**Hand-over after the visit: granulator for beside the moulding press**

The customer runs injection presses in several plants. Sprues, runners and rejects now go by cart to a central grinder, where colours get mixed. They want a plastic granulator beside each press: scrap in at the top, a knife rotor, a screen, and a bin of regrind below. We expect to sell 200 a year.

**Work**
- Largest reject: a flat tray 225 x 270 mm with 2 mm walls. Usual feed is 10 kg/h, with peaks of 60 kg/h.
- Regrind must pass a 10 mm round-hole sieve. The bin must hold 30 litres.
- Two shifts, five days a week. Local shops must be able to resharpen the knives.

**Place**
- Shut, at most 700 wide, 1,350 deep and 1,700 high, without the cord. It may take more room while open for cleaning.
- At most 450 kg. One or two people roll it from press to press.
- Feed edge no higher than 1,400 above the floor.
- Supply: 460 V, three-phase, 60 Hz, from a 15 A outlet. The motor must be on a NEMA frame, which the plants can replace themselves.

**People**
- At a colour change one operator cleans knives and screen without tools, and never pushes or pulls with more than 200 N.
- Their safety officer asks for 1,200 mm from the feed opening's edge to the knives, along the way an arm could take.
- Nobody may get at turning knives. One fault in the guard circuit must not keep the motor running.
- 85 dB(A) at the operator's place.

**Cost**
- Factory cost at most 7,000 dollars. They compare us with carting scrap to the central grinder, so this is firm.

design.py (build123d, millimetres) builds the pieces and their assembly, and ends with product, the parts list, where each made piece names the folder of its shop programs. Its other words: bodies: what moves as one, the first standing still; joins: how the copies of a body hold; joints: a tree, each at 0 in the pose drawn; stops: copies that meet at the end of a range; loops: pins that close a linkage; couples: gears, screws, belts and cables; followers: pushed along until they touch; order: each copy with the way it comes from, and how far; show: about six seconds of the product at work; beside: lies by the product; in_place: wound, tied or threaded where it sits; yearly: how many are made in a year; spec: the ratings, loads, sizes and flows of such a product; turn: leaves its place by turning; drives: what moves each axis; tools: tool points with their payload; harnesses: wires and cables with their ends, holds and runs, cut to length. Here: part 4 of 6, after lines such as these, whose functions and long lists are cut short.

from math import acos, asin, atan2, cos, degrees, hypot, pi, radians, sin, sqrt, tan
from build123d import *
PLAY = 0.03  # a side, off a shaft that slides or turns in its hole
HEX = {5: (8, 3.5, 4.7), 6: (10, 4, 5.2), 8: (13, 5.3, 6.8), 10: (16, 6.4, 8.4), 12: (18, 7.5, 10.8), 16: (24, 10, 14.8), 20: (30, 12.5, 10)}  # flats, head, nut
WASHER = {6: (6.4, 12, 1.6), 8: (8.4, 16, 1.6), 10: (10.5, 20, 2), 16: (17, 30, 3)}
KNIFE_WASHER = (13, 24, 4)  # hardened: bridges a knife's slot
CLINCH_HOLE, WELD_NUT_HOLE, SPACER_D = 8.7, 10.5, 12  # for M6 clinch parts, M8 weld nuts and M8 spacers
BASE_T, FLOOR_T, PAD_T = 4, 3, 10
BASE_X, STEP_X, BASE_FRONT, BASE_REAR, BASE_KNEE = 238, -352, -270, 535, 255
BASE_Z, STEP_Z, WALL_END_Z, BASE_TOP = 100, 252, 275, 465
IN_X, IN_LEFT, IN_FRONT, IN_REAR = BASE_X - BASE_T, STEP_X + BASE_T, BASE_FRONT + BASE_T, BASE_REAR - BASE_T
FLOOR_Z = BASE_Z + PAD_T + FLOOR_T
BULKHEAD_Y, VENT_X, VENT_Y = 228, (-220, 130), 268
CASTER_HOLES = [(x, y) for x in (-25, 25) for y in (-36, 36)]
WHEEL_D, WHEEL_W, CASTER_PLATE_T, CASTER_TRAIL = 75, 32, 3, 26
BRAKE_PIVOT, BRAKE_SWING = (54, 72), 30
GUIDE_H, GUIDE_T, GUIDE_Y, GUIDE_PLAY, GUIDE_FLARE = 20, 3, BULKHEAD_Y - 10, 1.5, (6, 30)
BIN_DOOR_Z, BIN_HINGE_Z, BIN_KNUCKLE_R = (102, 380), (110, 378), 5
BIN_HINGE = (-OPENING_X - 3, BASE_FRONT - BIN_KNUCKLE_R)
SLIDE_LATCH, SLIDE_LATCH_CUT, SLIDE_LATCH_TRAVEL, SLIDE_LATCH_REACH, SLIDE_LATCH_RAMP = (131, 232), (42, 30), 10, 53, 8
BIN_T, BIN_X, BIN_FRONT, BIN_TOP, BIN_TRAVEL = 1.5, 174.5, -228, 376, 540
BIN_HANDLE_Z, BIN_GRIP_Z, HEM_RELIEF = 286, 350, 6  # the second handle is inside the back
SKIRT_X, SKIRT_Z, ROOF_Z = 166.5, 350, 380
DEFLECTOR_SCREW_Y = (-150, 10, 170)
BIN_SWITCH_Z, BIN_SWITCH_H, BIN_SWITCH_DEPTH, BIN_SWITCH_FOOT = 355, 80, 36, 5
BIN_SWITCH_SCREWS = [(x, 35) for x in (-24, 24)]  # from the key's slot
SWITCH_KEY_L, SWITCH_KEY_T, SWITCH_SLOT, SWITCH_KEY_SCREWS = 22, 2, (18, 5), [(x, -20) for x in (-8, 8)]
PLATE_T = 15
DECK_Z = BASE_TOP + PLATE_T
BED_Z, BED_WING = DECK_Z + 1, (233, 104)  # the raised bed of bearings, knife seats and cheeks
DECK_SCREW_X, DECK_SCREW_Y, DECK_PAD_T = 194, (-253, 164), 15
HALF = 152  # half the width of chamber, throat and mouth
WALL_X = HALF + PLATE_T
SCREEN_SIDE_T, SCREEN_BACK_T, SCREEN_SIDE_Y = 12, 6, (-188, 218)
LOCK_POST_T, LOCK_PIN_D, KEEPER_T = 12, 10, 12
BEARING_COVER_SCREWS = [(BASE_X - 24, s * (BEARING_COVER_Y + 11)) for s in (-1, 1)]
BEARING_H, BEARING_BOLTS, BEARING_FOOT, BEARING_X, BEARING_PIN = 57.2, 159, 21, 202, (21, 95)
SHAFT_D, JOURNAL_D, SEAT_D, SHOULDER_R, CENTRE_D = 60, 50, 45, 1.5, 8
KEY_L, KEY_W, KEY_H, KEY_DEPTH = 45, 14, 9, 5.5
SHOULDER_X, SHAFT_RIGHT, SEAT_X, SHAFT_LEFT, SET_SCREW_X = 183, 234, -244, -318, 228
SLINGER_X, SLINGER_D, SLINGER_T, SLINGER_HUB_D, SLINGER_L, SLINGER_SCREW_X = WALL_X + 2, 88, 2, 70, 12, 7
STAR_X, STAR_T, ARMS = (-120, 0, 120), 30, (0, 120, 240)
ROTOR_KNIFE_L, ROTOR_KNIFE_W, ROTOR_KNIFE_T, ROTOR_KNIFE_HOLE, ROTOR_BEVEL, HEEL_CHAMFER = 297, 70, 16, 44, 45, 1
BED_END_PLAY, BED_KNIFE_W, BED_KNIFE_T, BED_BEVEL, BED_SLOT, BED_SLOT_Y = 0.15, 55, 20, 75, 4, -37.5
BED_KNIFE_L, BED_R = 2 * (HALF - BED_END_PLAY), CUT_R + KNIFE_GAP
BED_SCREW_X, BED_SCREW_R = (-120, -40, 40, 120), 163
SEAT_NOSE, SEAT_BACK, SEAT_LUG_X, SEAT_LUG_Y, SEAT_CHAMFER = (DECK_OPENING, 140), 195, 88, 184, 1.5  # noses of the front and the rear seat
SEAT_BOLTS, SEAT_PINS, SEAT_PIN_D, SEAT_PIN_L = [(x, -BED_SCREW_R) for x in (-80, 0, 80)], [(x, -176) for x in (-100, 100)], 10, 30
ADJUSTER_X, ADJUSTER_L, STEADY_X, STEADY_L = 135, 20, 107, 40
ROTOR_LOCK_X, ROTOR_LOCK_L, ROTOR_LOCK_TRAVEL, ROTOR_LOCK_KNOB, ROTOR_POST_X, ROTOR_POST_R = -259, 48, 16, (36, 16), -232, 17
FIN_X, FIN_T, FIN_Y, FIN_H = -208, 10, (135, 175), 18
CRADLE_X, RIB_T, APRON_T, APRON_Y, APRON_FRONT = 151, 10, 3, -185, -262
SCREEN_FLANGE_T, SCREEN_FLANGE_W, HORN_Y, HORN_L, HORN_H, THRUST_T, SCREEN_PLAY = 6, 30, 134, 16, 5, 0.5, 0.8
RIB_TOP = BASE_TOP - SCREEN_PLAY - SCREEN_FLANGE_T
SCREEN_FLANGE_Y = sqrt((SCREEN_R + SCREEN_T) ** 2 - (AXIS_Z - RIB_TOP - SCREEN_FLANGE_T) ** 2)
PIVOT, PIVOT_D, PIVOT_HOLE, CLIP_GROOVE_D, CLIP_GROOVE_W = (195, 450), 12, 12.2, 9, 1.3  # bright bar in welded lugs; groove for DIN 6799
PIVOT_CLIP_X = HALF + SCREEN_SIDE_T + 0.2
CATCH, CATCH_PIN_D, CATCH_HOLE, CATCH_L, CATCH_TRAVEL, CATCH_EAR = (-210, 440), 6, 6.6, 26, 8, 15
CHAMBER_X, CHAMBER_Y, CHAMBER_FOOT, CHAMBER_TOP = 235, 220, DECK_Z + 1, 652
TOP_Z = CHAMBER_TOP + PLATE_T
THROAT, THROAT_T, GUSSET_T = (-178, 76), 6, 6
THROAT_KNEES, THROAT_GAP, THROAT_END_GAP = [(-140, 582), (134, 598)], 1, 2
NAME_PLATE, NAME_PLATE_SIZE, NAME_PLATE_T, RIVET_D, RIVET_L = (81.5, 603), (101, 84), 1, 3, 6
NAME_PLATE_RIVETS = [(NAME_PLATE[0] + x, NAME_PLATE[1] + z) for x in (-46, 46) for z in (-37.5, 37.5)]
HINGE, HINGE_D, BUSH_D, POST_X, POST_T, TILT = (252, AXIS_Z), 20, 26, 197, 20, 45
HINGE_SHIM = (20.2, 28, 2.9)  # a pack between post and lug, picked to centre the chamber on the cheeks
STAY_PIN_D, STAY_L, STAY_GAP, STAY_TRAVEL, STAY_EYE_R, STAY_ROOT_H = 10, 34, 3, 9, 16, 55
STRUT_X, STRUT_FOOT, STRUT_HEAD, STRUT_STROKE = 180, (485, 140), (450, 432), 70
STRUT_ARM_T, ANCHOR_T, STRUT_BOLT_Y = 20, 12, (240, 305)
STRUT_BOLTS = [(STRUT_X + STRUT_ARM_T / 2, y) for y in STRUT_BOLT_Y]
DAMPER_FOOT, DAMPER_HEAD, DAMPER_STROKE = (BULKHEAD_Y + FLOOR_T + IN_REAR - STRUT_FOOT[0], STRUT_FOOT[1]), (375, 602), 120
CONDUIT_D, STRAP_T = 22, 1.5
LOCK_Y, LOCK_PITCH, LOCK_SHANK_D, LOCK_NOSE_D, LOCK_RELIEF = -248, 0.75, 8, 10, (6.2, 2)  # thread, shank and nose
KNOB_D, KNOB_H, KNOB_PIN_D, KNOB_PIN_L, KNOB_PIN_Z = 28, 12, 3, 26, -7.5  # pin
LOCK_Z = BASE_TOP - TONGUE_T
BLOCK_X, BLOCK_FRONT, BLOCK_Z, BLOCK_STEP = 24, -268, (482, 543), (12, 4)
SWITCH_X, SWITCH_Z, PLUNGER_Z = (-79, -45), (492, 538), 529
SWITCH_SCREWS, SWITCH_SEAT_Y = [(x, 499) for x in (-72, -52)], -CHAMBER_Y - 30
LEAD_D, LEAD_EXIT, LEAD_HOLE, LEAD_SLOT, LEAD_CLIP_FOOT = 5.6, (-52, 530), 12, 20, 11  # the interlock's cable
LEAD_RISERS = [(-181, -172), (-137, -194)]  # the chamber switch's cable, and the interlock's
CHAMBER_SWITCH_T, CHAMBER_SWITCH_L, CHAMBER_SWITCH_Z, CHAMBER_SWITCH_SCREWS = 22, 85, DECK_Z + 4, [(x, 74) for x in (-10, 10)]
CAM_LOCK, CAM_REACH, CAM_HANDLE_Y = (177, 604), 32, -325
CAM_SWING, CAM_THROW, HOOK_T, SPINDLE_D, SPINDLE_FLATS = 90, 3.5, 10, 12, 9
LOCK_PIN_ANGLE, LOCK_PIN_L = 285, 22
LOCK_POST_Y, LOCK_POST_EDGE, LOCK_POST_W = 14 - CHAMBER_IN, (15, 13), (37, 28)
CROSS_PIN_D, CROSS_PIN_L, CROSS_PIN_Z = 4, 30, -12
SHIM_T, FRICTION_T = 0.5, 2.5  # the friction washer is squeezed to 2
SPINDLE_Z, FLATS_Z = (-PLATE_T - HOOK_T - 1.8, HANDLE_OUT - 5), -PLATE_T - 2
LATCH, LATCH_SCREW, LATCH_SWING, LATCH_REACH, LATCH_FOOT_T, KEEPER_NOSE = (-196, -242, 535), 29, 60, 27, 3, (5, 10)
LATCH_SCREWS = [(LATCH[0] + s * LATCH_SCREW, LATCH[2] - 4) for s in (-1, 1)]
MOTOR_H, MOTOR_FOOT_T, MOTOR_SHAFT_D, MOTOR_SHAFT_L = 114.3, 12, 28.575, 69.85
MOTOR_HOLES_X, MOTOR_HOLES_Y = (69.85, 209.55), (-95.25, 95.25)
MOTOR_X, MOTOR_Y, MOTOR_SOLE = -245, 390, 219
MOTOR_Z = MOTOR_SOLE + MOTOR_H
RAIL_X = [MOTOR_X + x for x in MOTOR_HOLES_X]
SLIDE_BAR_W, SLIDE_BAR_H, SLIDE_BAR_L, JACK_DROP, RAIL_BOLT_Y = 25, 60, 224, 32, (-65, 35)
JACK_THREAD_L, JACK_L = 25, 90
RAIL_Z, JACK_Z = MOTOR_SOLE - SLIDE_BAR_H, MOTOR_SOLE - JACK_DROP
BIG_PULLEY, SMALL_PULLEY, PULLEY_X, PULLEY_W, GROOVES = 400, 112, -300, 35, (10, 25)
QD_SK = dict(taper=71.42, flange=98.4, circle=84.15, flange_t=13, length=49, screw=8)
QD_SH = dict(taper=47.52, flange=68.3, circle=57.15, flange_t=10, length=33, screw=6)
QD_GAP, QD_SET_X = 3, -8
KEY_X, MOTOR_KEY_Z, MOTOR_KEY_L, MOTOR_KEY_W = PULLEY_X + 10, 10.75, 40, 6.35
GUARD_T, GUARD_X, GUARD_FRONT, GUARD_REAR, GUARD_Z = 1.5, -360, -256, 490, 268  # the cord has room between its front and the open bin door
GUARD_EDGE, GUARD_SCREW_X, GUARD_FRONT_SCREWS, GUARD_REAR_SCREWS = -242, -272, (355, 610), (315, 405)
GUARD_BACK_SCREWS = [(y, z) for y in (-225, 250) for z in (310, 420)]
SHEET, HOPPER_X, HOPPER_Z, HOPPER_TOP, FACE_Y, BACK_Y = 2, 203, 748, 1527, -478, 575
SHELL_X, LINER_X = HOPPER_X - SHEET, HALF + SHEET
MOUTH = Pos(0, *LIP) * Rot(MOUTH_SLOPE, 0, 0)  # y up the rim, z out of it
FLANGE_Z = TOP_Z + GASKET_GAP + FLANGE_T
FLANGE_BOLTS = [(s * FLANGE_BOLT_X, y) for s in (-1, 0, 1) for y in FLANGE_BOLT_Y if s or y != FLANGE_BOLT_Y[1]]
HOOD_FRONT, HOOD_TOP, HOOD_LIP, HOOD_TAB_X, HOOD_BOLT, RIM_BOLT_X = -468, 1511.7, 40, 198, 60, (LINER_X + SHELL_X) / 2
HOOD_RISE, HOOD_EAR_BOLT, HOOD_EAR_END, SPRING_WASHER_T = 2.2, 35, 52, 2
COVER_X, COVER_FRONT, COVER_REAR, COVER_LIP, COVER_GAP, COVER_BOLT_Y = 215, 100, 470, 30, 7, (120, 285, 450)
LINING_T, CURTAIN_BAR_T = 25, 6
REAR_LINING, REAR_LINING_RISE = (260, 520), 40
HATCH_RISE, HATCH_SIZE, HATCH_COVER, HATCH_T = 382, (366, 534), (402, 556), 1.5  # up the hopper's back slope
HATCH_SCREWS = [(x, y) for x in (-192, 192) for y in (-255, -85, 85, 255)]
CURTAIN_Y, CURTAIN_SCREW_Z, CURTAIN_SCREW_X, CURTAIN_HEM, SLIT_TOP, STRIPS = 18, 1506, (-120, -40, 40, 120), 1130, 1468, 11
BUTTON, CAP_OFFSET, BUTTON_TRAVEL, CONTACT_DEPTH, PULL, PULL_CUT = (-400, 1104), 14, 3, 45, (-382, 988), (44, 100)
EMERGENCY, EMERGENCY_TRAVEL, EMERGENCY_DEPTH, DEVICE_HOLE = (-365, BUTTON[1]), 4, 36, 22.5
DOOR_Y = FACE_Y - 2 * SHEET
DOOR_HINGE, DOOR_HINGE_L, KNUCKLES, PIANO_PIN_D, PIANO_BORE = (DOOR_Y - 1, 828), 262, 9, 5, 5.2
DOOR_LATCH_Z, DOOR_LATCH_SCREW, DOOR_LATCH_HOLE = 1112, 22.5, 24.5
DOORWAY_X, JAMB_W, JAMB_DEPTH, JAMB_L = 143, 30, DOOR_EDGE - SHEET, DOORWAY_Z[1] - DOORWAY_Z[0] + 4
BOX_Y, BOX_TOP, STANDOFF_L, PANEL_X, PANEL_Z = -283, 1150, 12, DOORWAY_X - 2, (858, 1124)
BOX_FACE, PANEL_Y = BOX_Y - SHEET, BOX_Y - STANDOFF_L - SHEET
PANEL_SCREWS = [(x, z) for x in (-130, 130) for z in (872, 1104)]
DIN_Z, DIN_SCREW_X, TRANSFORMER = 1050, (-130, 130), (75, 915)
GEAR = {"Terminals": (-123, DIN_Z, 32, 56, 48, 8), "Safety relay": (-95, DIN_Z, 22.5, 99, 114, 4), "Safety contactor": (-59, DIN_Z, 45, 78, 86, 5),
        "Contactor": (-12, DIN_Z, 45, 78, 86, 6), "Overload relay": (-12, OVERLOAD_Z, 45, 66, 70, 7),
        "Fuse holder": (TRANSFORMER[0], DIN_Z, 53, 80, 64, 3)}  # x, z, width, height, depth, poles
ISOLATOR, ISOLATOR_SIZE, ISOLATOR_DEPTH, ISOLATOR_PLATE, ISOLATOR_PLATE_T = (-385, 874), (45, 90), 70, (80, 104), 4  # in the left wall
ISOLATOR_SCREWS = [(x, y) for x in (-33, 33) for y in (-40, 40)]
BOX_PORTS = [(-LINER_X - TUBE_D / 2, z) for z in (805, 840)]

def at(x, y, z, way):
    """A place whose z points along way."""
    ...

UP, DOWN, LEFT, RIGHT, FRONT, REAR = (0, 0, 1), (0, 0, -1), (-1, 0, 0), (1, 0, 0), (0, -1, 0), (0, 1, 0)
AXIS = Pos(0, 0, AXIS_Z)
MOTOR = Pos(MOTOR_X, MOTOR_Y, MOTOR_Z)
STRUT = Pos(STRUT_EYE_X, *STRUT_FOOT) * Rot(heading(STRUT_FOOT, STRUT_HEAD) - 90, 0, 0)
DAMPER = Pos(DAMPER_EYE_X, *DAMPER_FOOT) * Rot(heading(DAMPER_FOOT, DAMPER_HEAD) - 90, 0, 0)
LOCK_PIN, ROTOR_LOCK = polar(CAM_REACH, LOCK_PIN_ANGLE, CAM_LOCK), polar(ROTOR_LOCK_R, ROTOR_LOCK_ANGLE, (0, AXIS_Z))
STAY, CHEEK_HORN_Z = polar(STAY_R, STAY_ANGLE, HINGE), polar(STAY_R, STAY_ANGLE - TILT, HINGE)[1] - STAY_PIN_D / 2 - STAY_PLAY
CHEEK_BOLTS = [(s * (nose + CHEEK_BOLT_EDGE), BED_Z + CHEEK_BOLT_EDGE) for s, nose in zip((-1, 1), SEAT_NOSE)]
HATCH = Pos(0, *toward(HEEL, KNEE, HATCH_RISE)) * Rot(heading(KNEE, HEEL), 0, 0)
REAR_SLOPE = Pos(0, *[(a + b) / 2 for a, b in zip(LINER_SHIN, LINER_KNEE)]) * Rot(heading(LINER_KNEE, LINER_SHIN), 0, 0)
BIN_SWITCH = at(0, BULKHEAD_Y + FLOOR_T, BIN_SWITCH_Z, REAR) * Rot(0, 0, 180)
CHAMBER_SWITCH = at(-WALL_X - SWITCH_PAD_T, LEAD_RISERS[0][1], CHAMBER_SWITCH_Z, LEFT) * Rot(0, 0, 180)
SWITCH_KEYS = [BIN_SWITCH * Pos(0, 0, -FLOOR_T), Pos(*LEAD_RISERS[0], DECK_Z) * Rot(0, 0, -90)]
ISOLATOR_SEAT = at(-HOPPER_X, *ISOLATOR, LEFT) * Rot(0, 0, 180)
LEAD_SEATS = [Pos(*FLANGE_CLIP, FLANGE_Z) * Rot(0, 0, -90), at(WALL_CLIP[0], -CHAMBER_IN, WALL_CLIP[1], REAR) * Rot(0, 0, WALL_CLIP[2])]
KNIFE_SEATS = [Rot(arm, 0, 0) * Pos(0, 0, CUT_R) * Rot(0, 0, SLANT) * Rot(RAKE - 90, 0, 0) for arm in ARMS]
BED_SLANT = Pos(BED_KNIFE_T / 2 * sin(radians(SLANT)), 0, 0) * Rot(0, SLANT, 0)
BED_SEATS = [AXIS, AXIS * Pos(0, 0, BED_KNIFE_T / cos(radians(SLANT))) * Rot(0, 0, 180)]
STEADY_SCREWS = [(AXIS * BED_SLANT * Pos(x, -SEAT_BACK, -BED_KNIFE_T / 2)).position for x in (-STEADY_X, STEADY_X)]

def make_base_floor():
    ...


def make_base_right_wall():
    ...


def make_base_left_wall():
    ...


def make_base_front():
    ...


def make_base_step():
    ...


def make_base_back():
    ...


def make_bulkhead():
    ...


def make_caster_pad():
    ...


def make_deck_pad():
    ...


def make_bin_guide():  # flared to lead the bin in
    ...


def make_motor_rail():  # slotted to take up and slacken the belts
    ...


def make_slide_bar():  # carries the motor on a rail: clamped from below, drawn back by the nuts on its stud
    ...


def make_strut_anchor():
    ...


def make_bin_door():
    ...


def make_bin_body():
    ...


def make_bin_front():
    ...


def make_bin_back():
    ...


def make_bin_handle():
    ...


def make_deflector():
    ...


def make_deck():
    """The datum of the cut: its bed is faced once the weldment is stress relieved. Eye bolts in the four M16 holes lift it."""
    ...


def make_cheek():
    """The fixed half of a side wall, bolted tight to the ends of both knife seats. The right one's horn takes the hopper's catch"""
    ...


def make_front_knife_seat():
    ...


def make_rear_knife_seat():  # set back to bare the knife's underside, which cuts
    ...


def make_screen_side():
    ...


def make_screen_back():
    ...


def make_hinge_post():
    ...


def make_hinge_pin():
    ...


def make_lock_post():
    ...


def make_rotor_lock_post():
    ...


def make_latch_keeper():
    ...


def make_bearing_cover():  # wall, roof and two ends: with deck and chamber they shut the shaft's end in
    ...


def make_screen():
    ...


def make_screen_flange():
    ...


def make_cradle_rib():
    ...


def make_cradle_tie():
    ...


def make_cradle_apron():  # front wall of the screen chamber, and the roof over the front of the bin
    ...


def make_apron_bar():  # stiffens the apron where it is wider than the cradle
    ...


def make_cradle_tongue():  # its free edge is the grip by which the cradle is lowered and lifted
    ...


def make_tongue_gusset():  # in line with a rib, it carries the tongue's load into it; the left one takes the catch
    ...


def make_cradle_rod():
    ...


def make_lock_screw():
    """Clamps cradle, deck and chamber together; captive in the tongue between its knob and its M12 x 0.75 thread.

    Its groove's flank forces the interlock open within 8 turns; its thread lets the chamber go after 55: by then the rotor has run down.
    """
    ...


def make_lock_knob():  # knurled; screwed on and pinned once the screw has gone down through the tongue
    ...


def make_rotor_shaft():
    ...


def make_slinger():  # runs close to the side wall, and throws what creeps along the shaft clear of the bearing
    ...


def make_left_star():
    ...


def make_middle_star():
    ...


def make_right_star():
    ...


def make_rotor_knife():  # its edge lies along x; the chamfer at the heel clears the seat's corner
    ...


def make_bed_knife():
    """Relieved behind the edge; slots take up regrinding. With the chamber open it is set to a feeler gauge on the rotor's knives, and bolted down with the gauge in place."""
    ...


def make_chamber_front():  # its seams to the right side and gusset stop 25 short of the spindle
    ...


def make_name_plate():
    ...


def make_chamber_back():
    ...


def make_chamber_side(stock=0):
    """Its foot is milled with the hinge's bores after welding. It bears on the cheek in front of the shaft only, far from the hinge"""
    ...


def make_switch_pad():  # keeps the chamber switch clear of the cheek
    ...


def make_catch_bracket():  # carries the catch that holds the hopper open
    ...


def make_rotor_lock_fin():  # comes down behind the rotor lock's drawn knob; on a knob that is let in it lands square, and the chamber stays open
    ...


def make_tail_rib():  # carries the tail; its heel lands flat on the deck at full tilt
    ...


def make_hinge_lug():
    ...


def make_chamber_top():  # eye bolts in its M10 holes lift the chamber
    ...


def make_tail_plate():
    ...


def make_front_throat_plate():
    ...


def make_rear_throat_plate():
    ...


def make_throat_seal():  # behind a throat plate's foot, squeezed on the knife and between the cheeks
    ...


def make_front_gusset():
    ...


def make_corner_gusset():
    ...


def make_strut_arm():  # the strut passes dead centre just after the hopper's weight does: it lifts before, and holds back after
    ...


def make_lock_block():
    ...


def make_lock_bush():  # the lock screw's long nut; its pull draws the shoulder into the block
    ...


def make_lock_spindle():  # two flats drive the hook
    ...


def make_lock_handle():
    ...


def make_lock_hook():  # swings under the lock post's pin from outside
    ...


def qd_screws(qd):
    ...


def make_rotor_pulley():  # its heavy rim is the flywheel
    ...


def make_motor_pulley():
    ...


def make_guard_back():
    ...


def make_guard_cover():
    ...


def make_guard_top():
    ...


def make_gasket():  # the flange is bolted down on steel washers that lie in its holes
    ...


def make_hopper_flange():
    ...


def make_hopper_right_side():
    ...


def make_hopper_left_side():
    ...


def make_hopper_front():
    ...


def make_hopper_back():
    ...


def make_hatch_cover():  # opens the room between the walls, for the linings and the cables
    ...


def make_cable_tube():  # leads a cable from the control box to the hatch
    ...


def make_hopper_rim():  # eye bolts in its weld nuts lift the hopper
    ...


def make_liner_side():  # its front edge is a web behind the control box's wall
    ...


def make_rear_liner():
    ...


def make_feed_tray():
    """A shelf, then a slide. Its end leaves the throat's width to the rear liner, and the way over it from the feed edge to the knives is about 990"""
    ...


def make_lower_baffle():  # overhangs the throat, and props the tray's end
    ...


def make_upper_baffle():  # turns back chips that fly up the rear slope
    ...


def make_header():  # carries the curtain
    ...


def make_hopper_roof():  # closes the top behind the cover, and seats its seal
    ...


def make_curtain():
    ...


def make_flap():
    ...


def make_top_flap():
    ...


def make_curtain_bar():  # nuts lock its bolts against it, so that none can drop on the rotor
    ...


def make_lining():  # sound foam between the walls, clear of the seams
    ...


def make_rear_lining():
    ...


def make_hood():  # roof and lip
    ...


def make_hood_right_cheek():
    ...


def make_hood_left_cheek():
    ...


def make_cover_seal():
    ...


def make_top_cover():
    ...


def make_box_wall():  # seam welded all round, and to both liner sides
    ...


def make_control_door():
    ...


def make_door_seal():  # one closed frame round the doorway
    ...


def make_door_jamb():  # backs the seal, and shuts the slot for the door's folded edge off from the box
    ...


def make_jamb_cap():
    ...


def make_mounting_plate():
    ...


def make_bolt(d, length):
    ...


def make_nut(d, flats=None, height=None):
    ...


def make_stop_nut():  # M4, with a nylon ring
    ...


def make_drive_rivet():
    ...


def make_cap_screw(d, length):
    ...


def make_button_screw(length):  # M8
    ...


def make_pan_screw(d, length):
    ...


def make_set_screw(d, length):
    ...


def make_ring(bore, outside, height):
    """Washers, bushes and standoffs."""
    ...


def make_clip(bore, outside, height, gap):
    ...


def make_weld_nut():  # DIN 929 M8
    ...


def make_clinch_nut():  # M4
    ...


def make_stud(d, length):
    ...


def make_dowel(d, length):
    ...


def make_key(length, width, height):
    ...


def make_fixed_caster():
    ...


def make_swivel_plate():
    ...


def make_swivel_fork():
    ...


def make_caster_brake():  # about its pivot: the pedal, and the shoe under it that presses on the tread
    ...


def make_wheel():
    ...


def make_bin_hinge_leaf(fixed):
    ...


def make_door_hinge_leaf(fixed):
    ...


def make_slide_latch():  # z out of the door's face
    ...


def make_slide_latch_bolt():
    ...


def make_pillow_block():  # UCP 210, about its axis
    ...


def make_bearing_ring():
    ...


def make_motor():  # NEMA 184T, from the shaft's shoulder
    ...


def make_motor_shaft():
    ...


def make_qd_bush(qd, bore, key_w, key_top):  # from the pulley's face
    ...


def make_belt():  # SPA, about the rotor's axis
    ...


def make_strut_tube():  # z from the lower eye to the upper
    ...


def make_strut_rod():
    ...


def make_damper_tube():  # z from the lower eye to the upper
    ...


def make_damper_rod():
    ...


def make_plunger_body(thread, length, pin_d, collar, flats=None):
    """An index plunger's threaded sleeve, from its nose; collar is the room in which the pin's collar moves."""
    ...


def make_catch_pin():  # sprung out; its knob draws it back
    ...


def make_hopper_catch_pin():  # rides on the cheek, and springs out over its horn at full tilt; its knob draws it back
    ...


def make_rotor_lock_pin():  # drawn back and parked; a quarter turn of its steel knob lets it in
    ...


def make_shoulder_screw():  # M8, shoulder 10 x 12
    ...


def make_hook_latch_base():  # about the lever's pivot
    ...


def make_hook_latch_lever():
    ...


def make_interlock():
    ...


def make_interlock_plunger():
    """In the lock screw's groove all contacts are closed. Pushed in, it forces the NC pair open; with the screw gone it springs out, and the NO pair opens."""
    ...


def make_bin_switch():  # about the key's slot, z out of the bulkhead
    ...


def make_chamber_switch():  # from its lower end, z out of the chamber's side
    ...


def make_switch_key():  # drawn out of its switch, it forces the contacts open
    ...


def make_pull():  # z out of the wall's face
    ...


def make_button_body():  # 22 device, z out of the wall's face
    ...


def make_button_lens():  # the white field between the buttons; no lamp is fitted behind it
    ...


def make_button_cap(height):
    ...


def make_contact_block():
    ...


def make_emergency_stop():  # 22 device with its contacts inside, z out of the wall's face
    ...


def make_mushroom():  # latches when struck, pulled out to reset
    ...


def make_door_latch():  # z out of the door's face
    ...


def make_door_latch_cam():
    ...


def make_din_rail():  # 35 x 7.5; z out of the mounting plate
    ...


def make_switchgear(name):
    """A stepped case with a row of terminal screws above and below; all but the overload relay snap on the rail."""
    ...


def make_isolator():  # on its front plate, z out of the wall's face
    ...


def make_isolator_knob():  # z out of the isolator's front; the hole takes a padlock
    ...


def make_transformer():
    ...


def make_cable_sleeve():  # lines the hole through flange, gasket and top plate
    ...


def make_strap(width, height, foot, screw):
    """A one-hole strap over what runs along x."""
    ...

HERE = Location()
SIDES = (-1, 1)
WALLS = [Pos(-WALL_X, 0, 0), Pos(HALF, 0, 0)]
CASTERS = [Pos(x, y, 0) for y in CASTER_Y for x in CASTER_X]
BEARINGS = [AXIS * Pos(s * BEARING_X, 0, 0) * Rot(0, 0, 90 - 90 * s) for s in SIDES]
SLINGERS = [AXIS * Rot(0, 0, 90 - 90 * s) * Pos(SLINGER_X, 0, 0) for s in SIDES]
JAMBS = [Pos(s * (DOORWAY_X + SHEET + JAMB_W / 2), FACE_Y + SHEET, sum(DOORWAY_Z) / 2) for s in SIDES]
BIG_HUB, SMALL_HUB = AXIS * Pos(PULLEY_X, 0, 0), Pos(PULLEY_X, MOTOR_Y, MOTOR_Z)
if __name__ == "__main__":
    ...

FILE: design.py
    BED_KNIFE = BED_SLANT * Pos(0, -BED_R, -BED_KNIFE_T / 2)
    KNIFE_WASHERS = [AXIS * seat * Pos(x, ROTOR_KNIFE_HOLE, ROTOR_KNIFE_T) for seat in KNIFE_SEATS for x in STAR_X]
    KNIFE_WASHERS += [seat * BED_SLANT * Pos(x, -BED_SCREW_R, 0) for seat in BED_SEATS for x in BED_SCREW_X]
    ADJUSTERS = [seat * BED_SLANT * at(s * ADJUSTER_X, 0, -BED_KNIFE_T / 2, FRONT) for seat in BED_SEATS for s in SIDES]
    ENDS = [HERE, Rot(0, 0, 180)]
    CRADLE_CATCH, ROTOR_LOCK_NOSE = at(-CRADLE_X, *CATCH, RIGHT), at(ROTOR_LOCK_X, *ROTOR_LOCK, RIGHT)
    HOPPER_CATCH = at(WALL_X + STAY_GAP, *STAY, RIGHT)
    BEARING_WASHERS = [place * Pos(0, s * BEARING_BOLTS / 2, BEARING_FOOT - BEARING_H) for place in BEARINGS for s in SIDES]
    MOTOR_WASHERS = [Pos(x, MOTOR_Y + y, MOTOR_SOLE + MOTOR_FOOT_T) for x in RAIL_X for y in MOTOR_HOLES_Y]
    RAIL_WASHERS = [at(x, MOTOR_Y + y, RAIL_Z - BASE_T, DOWN) for x in RAIL_X for y in RAIL_BOLT_Y]
    GUARD_SCREWS = [at(GUARD_SCREW_X, GUARD_FRONT, z, FRONT) for z in GUARD_FRONT_SCREWS] + [at(GUARD_SCREW_X, GUARD_REAR, z, REAR) for z in GUARD_REAR_SCREWS]
    HOOD_HOLES = [place * Pos(s * RIM_BOLT_X, 0, 0) for place in (MOUTH * Pos(0, HOOD_BOLT, 0), Pos(0, HOOD_EAR_BOLT, HOPPER_TOP)) for s in SIDES]
    COVER_HOLES = [Pos(s * RIM_BOLT_X, y, HOPPER_TOP) for y in COVER_BOLT_Y for s in SIDES]
    RIM_WASHERS = [place * Pos(0, 0, SHEET) for place in HOOD_HOLES] + [place * Pos(0, 0, COVER_GAP + SHEET) for place in COVER_HOLES]
    RIM_BOLTS = [place * Pos(0, 0, WASHER[8][2] + SPRING_WASHER_T) for place in RIM_WASHERS]
    SPINDLE = at(CAM_LOCK[0], -CHAMBER_Y, CAM_LOCK[1], FRONT)
    DOOR_LATCH = at(0, DOOR_Y, DOOR_LATCH_Z, FRONT)
    BIN_LATCH = at(SLIDE_LATCH[0], BASE_FRONT, SLIDE_LATCH[1], FRONT)
    BUTTONS = at(HOPPER_X, *BUTTON, RIGHT)
    EMERGENCY_STOP = at(-HOPPER_X, *EMERGENCY, LEFT)
    ON_PANEL = {name: at(x, PANEL_Y, z, FRONT) for name, (x, z, *_) in GEAR.items()}

    def copies(piece, places):
        return [place * piece for place in places]

    assembly = Compound(children=[
        HERE * make_base_floor(),  # Base floor-1
        HERE * make_base_right_wall(),  # Base right wall-1
        HERE * make_base_left_wall(),  # Base left wall-1
        HERE * make_base_front(),  # Base front-1
        HERE * make_base_step(),  # Base step-1
        HERE * make_base_back(),  # Base back-1
        HERE * make_bulkhead(),  # Bulkhead-1
        *copies(make_caster_pad(), [place * Pos(0, 0, BASE_Z) for place in CASTERS]),  # Caster pad
        *copies(make_deck_pad(), [Pos(s * DECK_SCREW_X, y, BASE_TOP - DECK_PAD_T / 2) * Rot(0, 90 - 90 * s, 0) for y in DECK_SCREW_Y for s in SIDES]),  # Deck pad
        *copies(make_bin_guide(), [Pos(s * (BIN_X + GUIDE_PLAY), 0, FLOOR_Z) * Rot(0, 0, 90 - 90 * s) for s in SIDES]),  # Bin guide
        *copies(make_motor_rail(), [Pos(x, 0, 0) for x in RAIL_X]),  # Motor rail
        *copies(make_strut_anchor(), [Pos(STRUT_X, 0, 0), Pos(HALF + ANCHOR_T, STRUT_FOOT[0] + DAMPER_FOOT[0], 0) * Rot(0, 0, 180)]),  # Strut anchor
        *copies(make_fixed_caster(), CASTERS[:2]),  # Fixed caster
        *copies(make_wheel(), [place * Pos(0, 0, WHEEL_D / 2) for place in CASTERS[:2]]),  # Fixed wheel

        *copies(make_swivel_plate(), CASTERS[2:]),  # Swivel plate
        *copies(make_swivel_fork(), CASTERS[2:]),  # Swivel fork
        *copies(make_caster_brake(), [place * Pos(0, *BRAKE_PIVOT) for place in CASTERS[2:]]),  # Caster brake
        *copies(make_wheel(), [place * Pos(0, CASTER_TRAIL, WHEEL_D / 2) for place in CASTERS[2:]]),  # Swivel wheel
        *copies(make_bolt(8, 12), [place * at(x, y, BASE_Z - CASTER_PLATE_T, DOWN) for place in CASTERS for x, y in CASTER_HOLES]),  # Caster bolt
        HERE * make_bin_door(),  # Bin door-1
        Pos(*BIN_HINGE, BIN_HINGE_Z[0]) * make_bin_hinge_leaf(True),  # Bin hinge-1
        Pos(*BIN_HINGE, BIN_HINGE_Z[0]) * make_bin_hinge_leaf(False),  # Bin hinge leaf-1
        BIN_LATCH * make_slide_latch(),  # Slide latch-1
        BIN_LATCH * make_slide_latch_bolt(),  # Slide latch bolt-1
        HERE * make_bin_body(),  # Bin body-1
        HERE * make_bin_front(),  # Bin front-1
        HERE * make_bin_back(),  # Bin back-1
        *copies(make_bin_handle(), [Pos(0, BIN_FRONT, BIN_HANDLE_Z), Pos(0, BULKHEAD_Y - BIN_T, BIN_GRIP_Z)]),  # Bin handle
        BIN_SWITCH * make_bin_switch(),  # Bin switch-1
        *copies(make_switch_key(), SWITCH_KEYS),  # Switch key
        *copies(make_pan_screw(4, 10), [key * Pos(*screw, SWITCH_KEY_T) for key in SWITCH_KEYS for screw in SWITCH_KEY_SCREWS]),  # Key screw
        *copies(make_stop_nut(), [SWITCH_KEYS[0] * at(*screw, -BIN_T, DOWN) for screw in SWITCH_KEY_SCREWS]),  # Key nut
        *copies(make_stud(5, 15), [BIN_SWITCH * Pos(x, y, -FLOOR_T) for x, y in BIN_SWITCH_SCREWS]),  # Bin switch stud
        *copies(make_nut(5), [BIN_SWITCH * Pos(x, y, BIN_SWITCH_FOOT) for x, y in BIN_SWITCH_SCREWS]),  # Bin switch nut

        HERE * make_deck(),  # Deck-1
        *copies(make_cheek(), WALLS),  # Cheek
        *copies(make_bolt(10, 30), [at(s * WALL_X, *bolt, (s, 0, 0)) for s in SIDES for bolt in CHEEK_BOLTS]),  # Cheek bolt
        Pos(0, 0, BED_Z) * make_front_knife_seat(),  # Front knife seat-1
        Pos(0, 0, BED_Z) * Rot(0, 0, 180) * make_rear_knife_seat(),  # Rear knife seat-1
        *copies(make_bolt(12, 35), [end * at(*bolt, BASE_TOP, DOWN) for end in ENDS for bolt in SEAT_BOLTS]),  # Seat bolt
        *copies(make_dowel(SEAT_PIN_D, SEAT_PIN_L), [end * Pos(*pin, BASE_TOP) for end in ENDS for pin in SEAT_PINS]),  # Seat dowel
        *copies(make_screen_side(), [Pos(-HALF - SCREEN_SIDE_T, 0, 0), Pos(HALF, 0, 0)]),  # Screen side
        HERE * make_screen_back(),  # Screen back-1
        *copies(make_hinge_post(), [Pos(-POST_X - POST_T, 0, 0), Pos(POST_X, 0, 0)]),  # Hinge post
        *copies(make_ring(HINGE_D, BUSH_D + 0.04, POST_T), [at(x, *HINGE, RIGHT) for x in (-POST_X - POST_T, POST_X)]),  # Hinge bush
        *copies(make_ring(*HINGE_SHIM), [at(s * (POST_X + POST_T), *HINGE, (s, 0, 0)) for s in SIDES]),  # Hinge shim
        HERE * make_lock_post(),  # Lock post-1
        at(LOCK_PIN[0], LOCK_POST_Y + LOCK_POST_T - LOCK_PIN_L, LOCK_PIN[1], REAR) * make_dowel(LOCK_PIN_D, LOCK_PIN_L),  # Lock pin-1
        Pos(LATCH[0], 0, 0) * make_latch_keeper(),  # Latch keeper-1
        Pos(ROTOR_POST_X, 0, 0) * make_rotor_lock_post(),  # Rotor lock post-1
        ROTOR_LOCK_NOSE * make_plunger_body(16, ROTOR_LOCK_L, 10, (22 - ROTOR_LOCK_TRAVEL, 25)),  # Rotor lock-1
        ROTOR_LOCK_NOSE * make_rotor_lock_pin(),  # Rotor lock pin-1
        at(ROTOR_POST_X + LOCK_POST_T, *ROTOR_LOCK, RIGHT) * make_nut(16, height=8),  # Rotor lock nut-1
        *copies(make_cap_screw(14, 30), [Pos(s * DECK_SCREW_X, y, DECK_Z) for y in DECK_SCREW_Y for s in SIDES]),  # Deck screw
        HERE * make_deflector(),  # Deflector-1
        *copies(make_pan_screw(5, 10), [at(s * (HALF + SCREEN_SIDE_T / 2), y, ROOF_Z - BIN_T, DOWN) for s in SIDES for y in DEFLECTOR_SCREW_Y]),  # Deflector screw
        *copies(make_cradle_rib(), [Pos(-CRADLE_X, 0, 0), Pos(CRADLE_X - RIB_T, 0, 0)]),  # Cradle rib
        HERE * make_cradle_tie(),  # Cradle tie-1
        HERE * make_cradle_apron(),  # Cradle apron-1
        HERE * make_apron_bar(),  # Apron bar-1
        HERE * make_cradle_tongue(),  # Cradle tongue-1
        *copies(make_tongue_gusset(), [Pos(-CRADLE_X, 0, 0), Pos(CRADLE_X - RIB_T, 0, 0)]),  # Tongue gusset
        CRADLE_CATCH * make_plunger_body(12, CATCH_L, CATCH_PIN_D, (8, 11 + CATCH_TRAVEL), 14),  # Cradle catch-1
        CRADLE_CATCH * make_catch_pin(),  # Cradle catch pin-1
        Pos(0, *PIVOT) * make_cradle_rod(),  # Cradle rod-1
        *copies(make_ring(PIVOT_HOLE, 22, THRUST_T), [at(s * HALF, *PIVOT, (-s, 0, 0)) for s in SIDES]),  # Thrust washer
        *copies(make_clip(CLIP_GROOVE_D, 18.5, 1.1, 7.6), [at(s * (PIVOT_CLIP_X + 0.1), *PIVOT, (s, 0, 0)) for s in SIDES]),  # Rod clip
        AXIS * make_screen(),  # Screen-1
        *copies(make_screen_flange(), [Rot(0, 0, a) * Pos(0, SCREEN_FLANGE_Y, RIB_TOP) for a in (180, 0)]),  # Screen flange
        Pos(0, LOCK_Y, LOCK_Z) * make_lock_screw(),  # Lock screw-1
        Pos(0, LOCK_Y, LOCK_Z) * make_lock_knob(),  # Lock knob-1
        at(-KNOB_PIN_L / 2, LOCK_Y, LOCK_Z + KNOB_PIN_Z, RIGHT) * make_dowel(KNOB_PIN_D, KNOB_PIN_L),  # Knob pin-1

        AXIS * make_rotor_shaft(),  # Rotor shaft-1
        AXIS * Pos(STAR_X[0], 0, 0) * make_left_star(),  # Left star-1
        AXIS * make_middle_star(),  # Middle star-1
        AXIS * Pos(STAR_X[2], 0, 0) * make_right_star(),  # Right star-1
        *copies(make_rotor_knife(), [AXIS * seat for seat in KNIFE_SEATS]),  # Rotor knife
        *copies(make_bed_knife(), [BED_SEATS[0] * BED_KNIFE, BED_SEATS[1] * BED_KNIFE * Rot(0, 180, 0)]),  # Bed knife
        *copies(make_ring(*KNIFE_WASHER), KNIFE_WASHERS),  # Knife washer
        *copies(make_bolt(12, 40), [place * Pos(0, 0, KNIFE_WASHER[2]) for place in KNIFE_WASHERS]),  # Knife bolt
        *copies(make_set_screw(8, ADJUSTER_L), [place * Pos(0, 0, BED_R + BED_KNIFE_W + ADJUSTER_L) for place in ADJUSTERS]),  # Adjuster
        *copies(make_nut(8, height=4), [place * Pos(0, 0, SEAT_BACK) for place in ADJUSTERS]),  # Adjuster nut
        *copies(make_slinger(), SLINGERS),  # Slinger
        *copies(make_set_screw(5, 5), [place * Pos(SLINGER_SCREW_X, 0, SHAFT_D / 2 - PLAY + 5) for place in SLINGERS]),  # Slinger set screw
        *copies(make_pillow_block(), BEARINGS),  # Pillow block
        *copies(make_bearing_ring(), BEARINGS),  # Bearing ring
        *copies(make_set_screw(10, 10), [AXIS * Pos(s * SET_SCREW_X, 0, JOURNAL_D / 2 + 10) for s in SIDES]),  # Bearing set screw
        *copies(make_ring(*WASHER[16]), BEARING_WASHERS),  # Bearing washer
        *copies(make_bolt(16, 40), [place * Pos(0, 0, WASHER[16][2]) for place in BEARING_WASHERS]),  # Bearing bolt
        *copies(make_dowel(6, 32), [place * Pos(s * BEARING_PIN[0], s * BEARING_PIN[1], BEARING_FOOT - BEARING_H - 32) for place in BEARINGS for s in SIDES]),  # Bearing dowel
        HERE * make_bearing_cover(),  # Bearing cover-1
        *copies(make_cap_screw(6, 12), [Pos(x, y, DECK_Z + SHEET) for x, y in BEARING_COVER_SCREWS]),  # Bearing cover screw

        *copies(make_slide_bar(), [Pos(x, MOTOR_Y, MOTOR_SOLE) for x in RAIL_X]),  # Slide bar
        *copies(make_ring(*WASHER[10]), RAIL_WASHERS),  # Rail washer
        *copies(make_bolt(10, 20), [place * Pos(0, 0, WASHER[10][2]) for place in RAIL_WASHERS]),  # Rail bolt
        *copies(make_ring(*WASHER[10]), [at(x, BASE_REAR, JACK_Z, REAR) for x in RAIL_X]),  # Jack washer
        *copies(make_stud(10, JACK_L), [at(x, MOTOR_Y + SLIDE_BAR_L / 2 - JACK_THREAD_L, JACK_Z, REAR) for x in RAIL_X]),  # Jack stud
        *copies(make_nut(10), [at(x, BASE_REAR + WASHER[10][2] + k * HEX[10][2], JACK_Z, REAR) for k in (0, 1) for x in RAIL_X]),  # Jack nut
        MOTOR * make_motor(),  # Motor-1
        MOTOR * make_motor_shaft(),  # Motor shaft-1
        *copies(make_ring(*WASHER[10]), MOTOR_WASHERS),  # Motor washer
        *copies(make_bolt(10, 30), [place * Pos(0, 0, WASHER[10][2]) for place in MOTOR_WASHERS]),  # Motor bolt
        BIG_HUB * make_rotor_pulley(),  # Rotor pulley-1
        BIG_HUB * make_qd_bush(QD_SK, SEAT_D, KEY_W, SEAT_D / 2 + 3.8),  # Rotor bush-1
        AXIS * Pos(KEY_X, 0, SEAT_D / 2 - KEY_DEPTH) * make_key(KEY_L, KEY_W, KEY_H),  # Rotor key-1
        *copies(make_bolt(8, 35), [BIG_HUB * at(-QD_GAP - QD_SK["flange_t"], y, z, LEFT) for y, z in qd_screws(QD_SK)]),  # Rotor bush bolt
        SMALL_HUB * make_motor_pulley(),  # Motor pulley-1
        SMALL_HUB * make_qd_bush(QD_SH, MOTOR_SHAFT_D, MOTOR_KEY_W, MOTOR_KEY_Z + 6.5),  # Motor bush-1
        Pos(KEY_X, MOTOR_Y, MOTOR_Z + MOTOR_KEY_Z) * make_key(MOTOR_KEY_L, MOTOR_KEY_W, MOTOR_KEY_W),  # Motor key-1
        *copies(make_bolt(6, 30), [SMALL_HUB * at(-QD_GAP - QD_SH["flange_t"], y, z, LEFT) for y, z in qd_screws(QD_SH)]),  # Motor bush bolt
        *copies(make_set_screw(6, 16), [hub * at(QD_SET_X, -d / 2 - 16, 0, FRONT) for hub, d in ((BIG_HUB, SEAT_D), (SMALL_HUB, MOTOR_SHAFT_D))]),  # Bush set screw
        *copies(make_belt(), [BIG_HUB * Pos(x, 0, 0) for x in GROOVES]),  # Belt
        HERE * make_guard_back(),  # Guard back-1
        *copies(make_weld_nut(), [at(-IN_X, y, z, RIGHT) for y, z in GUARD_BACK_SCREWS]),  # Wall nut
        *copies(make_bolt(8, 12), [at(-BASE_X - SHEET, y, z, LEFT) for y, z in GUARD_BACK_SCREWS]),  # Guard back bolt
        *copies(make_weld_nut(), [place * at(0, 0, -GUARD_T - SHEET, DOWN) for place in GUARD_SCREWS]),  # Guard nut
        HERE * make_guard_cover(),  # Guard cover-1
        HERE * make_guard_top(),  # Guard top-1
        *copies(make_button_screw(12), GUARD_SCREWS),  # Guard screw

        HERE * make_chamber_front(),  # Chamber front-1
        HERE * make_chamber_back(),  # Chamber back-1
        *copies(make_chamber_side(), WALLS),  # Chamber side
        HERE * make_front_throat_plate(),  # Front throat plate-1
        HERE * make_rear_throat_plate(),  # Rear throat plate-1
        *copies(make_throat_seal(), [seat * Pos(0, -abs(y) - THROAT_T, 0) for seat, (y, _) in zip(BED_SEATS, THROAT_KNEES)]),  # Throat seal
        HERE * make_chamber_top(),  # Chamber top-1
        HERE * make_tail_plate(),  # Tail plate-1
        *copies(make_tail_rib(), WALLS),  # Tail rib
        *copies(make_hinge_lug(), [Pos(-CHAMBER_X, 0, 0), Pos(CHAMBER_X - PLATE_T, 0, 0)]),  # Hinge lug
        *copies(make_front_gusset(), WALLS),  # Front gusset
        *copies(make_corner_gusset(), [Pos(-CHAMBER_X, 0, 0), Pos(CHAMBER_X - GUSSET_T, 0, 0)]),  # Corner gusset
        Pos(FIN_X, 0, CHAMBER_TOP) * make_rotor_lock_fin(),  # Rotor lock fin-1
        Pos(WALL_X + STAY_GAP, 0, 0) * make_catch_bracket(),  # Catch bracket-1
        HOPPER_CATCH * make_plunger_body(16, STAY_L, STAY_PIN_D, (20 - STAY_TRAVEL, 23 + STAY_GAP), 19),  # Hopper catch-1
        HOPPER_CATCH * make_hopper_catch_pin(),  # Hopper catch pin-1
        Pos(STRUT_X, 0, 0) * make_strut_arm(),  # Strut arm-1
        *copies(make_bolt(10, 30), [Pos(x, y, TOP_Z) for x, y in STRUT_BOLTS]),  # Strut arm bolt
        HERE * make_lock_block(),  # Lock block-1
        Pos(0, LOCK_Y, BLOCK_Z[0]) * make_lock_bush(),  # Lock bush-1
        *copies(make_set_screw(20, STEADY_L), [at(a.X, a.Y - STEADY_L, a.Z, FRONT) for a in STEADY_SCREWS]),  # Steady screw
        *copies(make_nut(20), [at(a.X, -CHAMBER_Y, a.Z, FRONT) * Rot(0, 0, 30) for a in STEADY_SCREWS]),  # Steady nut
        HERE * make_name_plate(),  # Name plate-1
        *copies(make_drive_rivet(), [at(x, -CHAMBER_Y - NAME_PLATE_T, z, FRONT) for x, z in NAME_PLATE_RIVETS]),  # Drive rivet
        *copies(make_hinge_pin(), [at(s * HALF, *HINGE, (s, 0, 0)) for s in SIDES]),  # Hinge pin
        *copies(make_set_screw(6, 16), [at(s * (CHAMBER_X - PLATE_T / 2), HINGE[0] + HINGE_D / 2 + 16, HINGE[1], REAR) for s in SIDES]),  # Hinge set screw
        STRUT * make_strut_tube(),  # Strut tube-1
        STRUT * make_strut_rod(),  # Strut rod-1
        *copies(make_shoulder_screw(), [at(STRUT_X, *eye, LEFT) for eye in (STRUT_FOOT, STRUT_HEAD)]),  # Strut screw
        DAMPER * make_damper_tube(),  # Damper tube-1
        DAMPER * make_damper_rod(),  # Damper rod-1
        *copies(make_shoulder_screw(), [at(HALF, *eye, LEFT) for eye in (DAMPER_FOOT, DAMPER_HEAD)]),  # Damper screw
        SPINDLE * make_lock_spindle(),  # Lock spindle-1
        at(CAM_LOCK[0], CAM_HANDLE_Y, CAM_LOCK[1], FRONT) * make_lock_handle(),  # Lock handle-1
        at(CAM_LOCK[0] - CROSS_PIN_L / 2, CAM_HANDLE_Y - CROSS_PIN_Z, CAM_LOCK[1], RIGHT) * make_dowel(CROSS_PIN_D, CROSS_PIN_L),  # Handle pin-1
        SPINDLE * Pos(0, 0, FLATS_Z) * make_ring(12.2, 18, FRICTION_T),  # Friction washer-1
        SPINDLE * make_ring(13, 19, SHIM_T),  # Spindle shim-1
        SPINDLE * Pos(0, 0, FLATS_Z - HOOK_T) * make_lock_hook(),  # Lock hook-1
        SPINDLE * at(0, 0, FLATS_Z - HOOK_T, DOWN) * make_ring(6.4, 18, 1.6),  # Hook washer-1
        SPINDLE * at(0, 0, FLATS_Z - HOOK_T - WASHER[6][2], DOWN) * make_bolt(6, 12),  # Hook screw-1
        Pos(*LATCH) * make_hook_latch_base(),  # Hook latch-1
        Pos(*LATCH) * make_hook_latch_lever(),  # Hook latch lever-1
        *copies(make_cap_screw(5, 12), [at(x, -CHAMBER_Y - LATCH_FOOT_T, z, FRONT) for x, z in LATCH_SCREWS]),  # Hook latch screw
        HERE * make_interlock(),  # Interlock-1
        Pos(0, LOCK_Y, PLUNGER_Z) * make_interlock_plunger(),  # Interlock plunger-1
        *copies(make_cap_screw(4, 40), [at(x, SWITCH_SEAT_Y, z, FRONT) for x, z in SWITCH_SCREWS]),  # Interlock screw
        CHAMBER_SWITCH * make_switch_pad(),  # Switch pad-1
        CHAMBER_SWITCH * make_chamber_switch(),  # Chamber switch-1
        *copies(make_cap_screw(4, 35), [CHAMBER_SWITCH * Pos(*screw, CHAMBER_SWITCH_T) for screw in CHAMBER_SWITCH_SCREWS]),  # Chamber switch screw
        *copies(make_stud(5, 10), [seat * Pos(0, LEAD_CLIP_FOOT, 0) for seat in LEAD_SEATS]),  # Clip stud
        *copies(make_strap(LEAD_D, LEAD_D, LEAD_CLIP_FOOT, 5), LEAD_SEATS),  # Cable clip
        *copies(make_nut(5), [seat * Pos(0, LEAD_CLIP_FOOT, STRAP_T) for seat in LEAD_SEATS]),  # Clip nut

        HERE * make_gasket(),  # Gasket-1
        *copies(make_ring(*WASHER[10]), [Pos(x, y, TOP_Z) for x, y in FLANGE_BOLTS]),  # Flange spacer
        HERE * make_hopper_flange(),  # Hopper flange-1
        *copies(make_cable_sleeve(), [Pos(*riser, FLANGE_Z) for riser in LEAD_RISERS]),  # Cable sleeve
        *copies(make_ring(*WASHER[10]), [Pos(x, y, FLANGE_Z) for x, y in FLANGE_BOLTS]),  # Flange washer
        *copies(make_bolt(10, 25), [Pos(x, y, FLANGE_Z + WASHER[10][2]) for x, y in FLANGE_BOLTS]),  # Flange bolt
        *copies(make_liner_side(), [Pos(-LINER_X, 0, 0), Pos(HALF, 0, 0)]),  # Liner side
        HERE * make_rear_liner(),  # Rear liner-1
        HERE * make_feed_tray(),  # Feed tray-1
        HERE * make_lower_baffle(),  # Lower baffle-1
        HERE * make_upper_baffle(),  # Upper baffle-1
        HERE * make_header(),  # Header-1
        HERE * make_hopper_roof(),  # Hopper roof-1
        *copies(make_lining(), [Pos(-LINER_X - LINING_T, 0, 0), Pos(LINER_X, 0, 0)]),  # Lining
        REAR_SLOPE * Pos(0, -REAR_LINING_RISE, SHEET) * make_rear_lining(),  # Rear lining-1
        HERE * make_hopper_front(),  # Hopper front-1
        HERE * make_hopper_back(),  # Hopper back-1
        HATCH * make_hatch_cover(),  # Hatch cover-1
        *copies(make_clinch_nut(), [HATCH * at(*screw, -SHEET, DOWN) for screw in HATCH_SCREWS]),  # Hatch nut
        *copies(make_pan_screw(4, 8), [HATCH * Pos(*screw, HATCH_T) for screw in HATCH_SCREWS]),  # Hatch screw
        *copies(make_cable_tube(), [Pos(x, 0, z) for x, z in BOX_PORTS]),  # Cable tube
        *copies(make_hopper_rim(), [Pos(-SHELL_X, 0, 0), Pos(LINER_X, 0, 0)]),  # Hopper rim
        Pos(-HOPPER_X, 0, 0) * make_hopper_left_side(),  # Hopper left side-1
        Pos(SHELL_X, 0, 0) * make_hopper_right_side(),  # Hopper right side-1
        HERE * make_hood(),  # Hood-1
        HERE * make_hood_left_cheek(),  # Hood left cheek-1
        HERE * make_hood_right_cheek(),  # Hood right cheek-1
        HERE * make_top_cover(),  # Top cover-1
        *copies(make_weld_nut(), [place * at(0, 0, -SHEET, DOWN) for place in HOOD_HOLES + COVER_HOLES]),  # Rim nut
        HERE * make_cover_seal(),  # Cover seal-1
        *copies(make_ring(WASHER[8][0], SPACER_D, COVER_GAP), COVER_HOLES),  # Cover spacer

        *copies(make_ring(*WASHER[8]), RIM_WASHERS),  # Rim washer
        *copies(make_clip(8.2, 14.8, SPRING_WASHER_T, 1), [place * Pos(0, 0, WASHER[8][2]) for place in RIM_WASHERS]),  # Rim lock washer
        *copies(make_bolt(8, 16), RIM_BOLTS[:len(HOOD_HOLES)]),  # Hood bolt
        *copies(make_bolt(8, 25), RIM_BOLTS[len(HOOD_HOLES):]),  # Rim bolt
        HERE * make_curtain(),  # Curtain-1
        HERE * make_flap(),  # Flap-1
        HERE * make_top_flap(),  # Top flap-1
        HERE * make_curtain_bar(),  # Curtain bar-1
        *copies(make_bolt(6, 20), [at(x, CURTAIN_Y + SHEET, CURTAIN_SCREW_Z, REAR) for x in CURTAIN_SCREW_X]),  # Curtain bolt
        *copies(make_nut(6), [at(x, CURTAIN_Y - 3 * SHEET - CURTAIN_BAR_T, CURTAIN_SCREW_Z, FRONT) for x in CURTAIN_SCREW_X]),  # Curtain nut
        *copies(make_pull(), [at(s * HOPPER_X, *PULL, (s, 0, 0)) for s in SIDES]),  # Pocket pull

        HERE * make_box_wall(),  # Box wall-1
        HERE * make_control_door(),  # Control door-1
        HERE * make_door_seal(),  # Door seal-1
        *copies(make_door_jamb(), JAMBS),  # Door jamb
        *copies(make_jamb_cap(), [jamb * Pos(0, 0, s * (JAMB_L + SHEET) / 2) for jamb in JAMBS for s in SIDES]),  # Jamb cap
        at(-DOOR_HINGE_L / 2, *DOOR_HINGE, RIGHT) * make_door_hinge_leaf(True),  # Door hinge-1
        at(-DOOR_HINGE_L / 2, *DOOR_HINGE, RIGHT) * make_door_hinge_leaf(False),  # Door hinge leaf-1
        at(-DOOR_HINGE_L / 2, *DOOR_HINGE, RIGHT) * make_dowel(PIANO_PIN_D, DOOR_HINGE_L),  # Door hinge pin-1
        DOOR_LATCH * make_door_latch(),  # Door latch-1
        DOOR_LATCH * make_door_latch_cam(),  # Door latch cam-1
        *copies(make_pan_screw(5, 6), [DOOR_LATCH * Pos(s * DOOR_LATCH_SCREW, 0, 0) for s in SIDES]),  # Door latch screw
        BUTTONS * make_button_body(),  # Button body-1
        BUTTONS * make_button_lens(),  # Button lens-1
        BUTTONS * Pos(0, CAP_OFFSET, 0) * make_button_cap(12),  # Start button-1
        BUTTONS * Pos(0, -CAP_OFFSET, 0) * make_button_cap(18),  # Stop button-1
        BUTTONS * Pos(0, 0, -SHEET) * make_contact_block(),  # Contact block-1
        EMERGENCY_STOP * make_emergency_stop(),  # Emergency stop-1
        EMERGENCY_STOP * make_mushroom(),  # Mushroom-1
        EMERGENCY_STOP * at(0, 0, -SHEET, DOWN) * make_nut(22, 27, 5),  # Ring nut-1
        ISOLATOR_SEAT * make_isolator(),  # Isolator-1
        ISOLATOR_SEAT * Pos(0, 0, ISOLATOR_PLATE_T) * make_isolator_knob(),  # Isolator knob-1
        *copies(make_clinch_nut(), [ISOLATOR_SEAT * at(*screw, -SHEET, DOWN) for screw in ISOLATOR_SCREWS]),  # Isolator nut
        *copies(make_pan_screw(4, 10), [ISOLATOR_SEAT * Pos(*screw, ISOLATOR_PLATE_T) for screw in ISOLATOR_SCREWS]),  # Isolator screw
        *copies(make_ring(6, CLINCH_HOLE, STANDOFF_L), [at(x, BOX_Y, z, FRONT) for x, z in PANEL_SCREWS]),  # Standoff
        HERE * make_mounting_plate(),  # Mounting plate-1
        *copies(make_cap_screw(6, 10), [at(x, PANEL_Y, z, FRONT) for x, z in PANEL_SCREWS]),  # Plate screw
        at(0, PANEL_Y, DIN_Z, FRONT) * make_din_rail(),  # DIN rail-1
        ON_PANEL["Terminals"] * make_switchgear("Terminals"),  # Terminals-1
        ON_PANEL["Safety relay"] * make_switchgear("Safety relay"),  # Safety relay-1
        ON_PANEL["Safety contactor"] * make_switchgear("Safety contactor"),  # Safety contactor-1
        ON_PANEL["Contactor"] * make_switchgear("Contactor"),  # Contactor-1
        ON_PANEL["Overload relay"] * make_switchgear("Overload relay"),  # Overload relay-1
        ON_PANEL["Fuse holder"] * make_switchgear("Fuse holder"),  # Fuse holder-1
        at(TRANSFORMER[0], PANEL_Y, TRANSFORMER[1], FRONT) * make_transformer(),  # Transformer-1
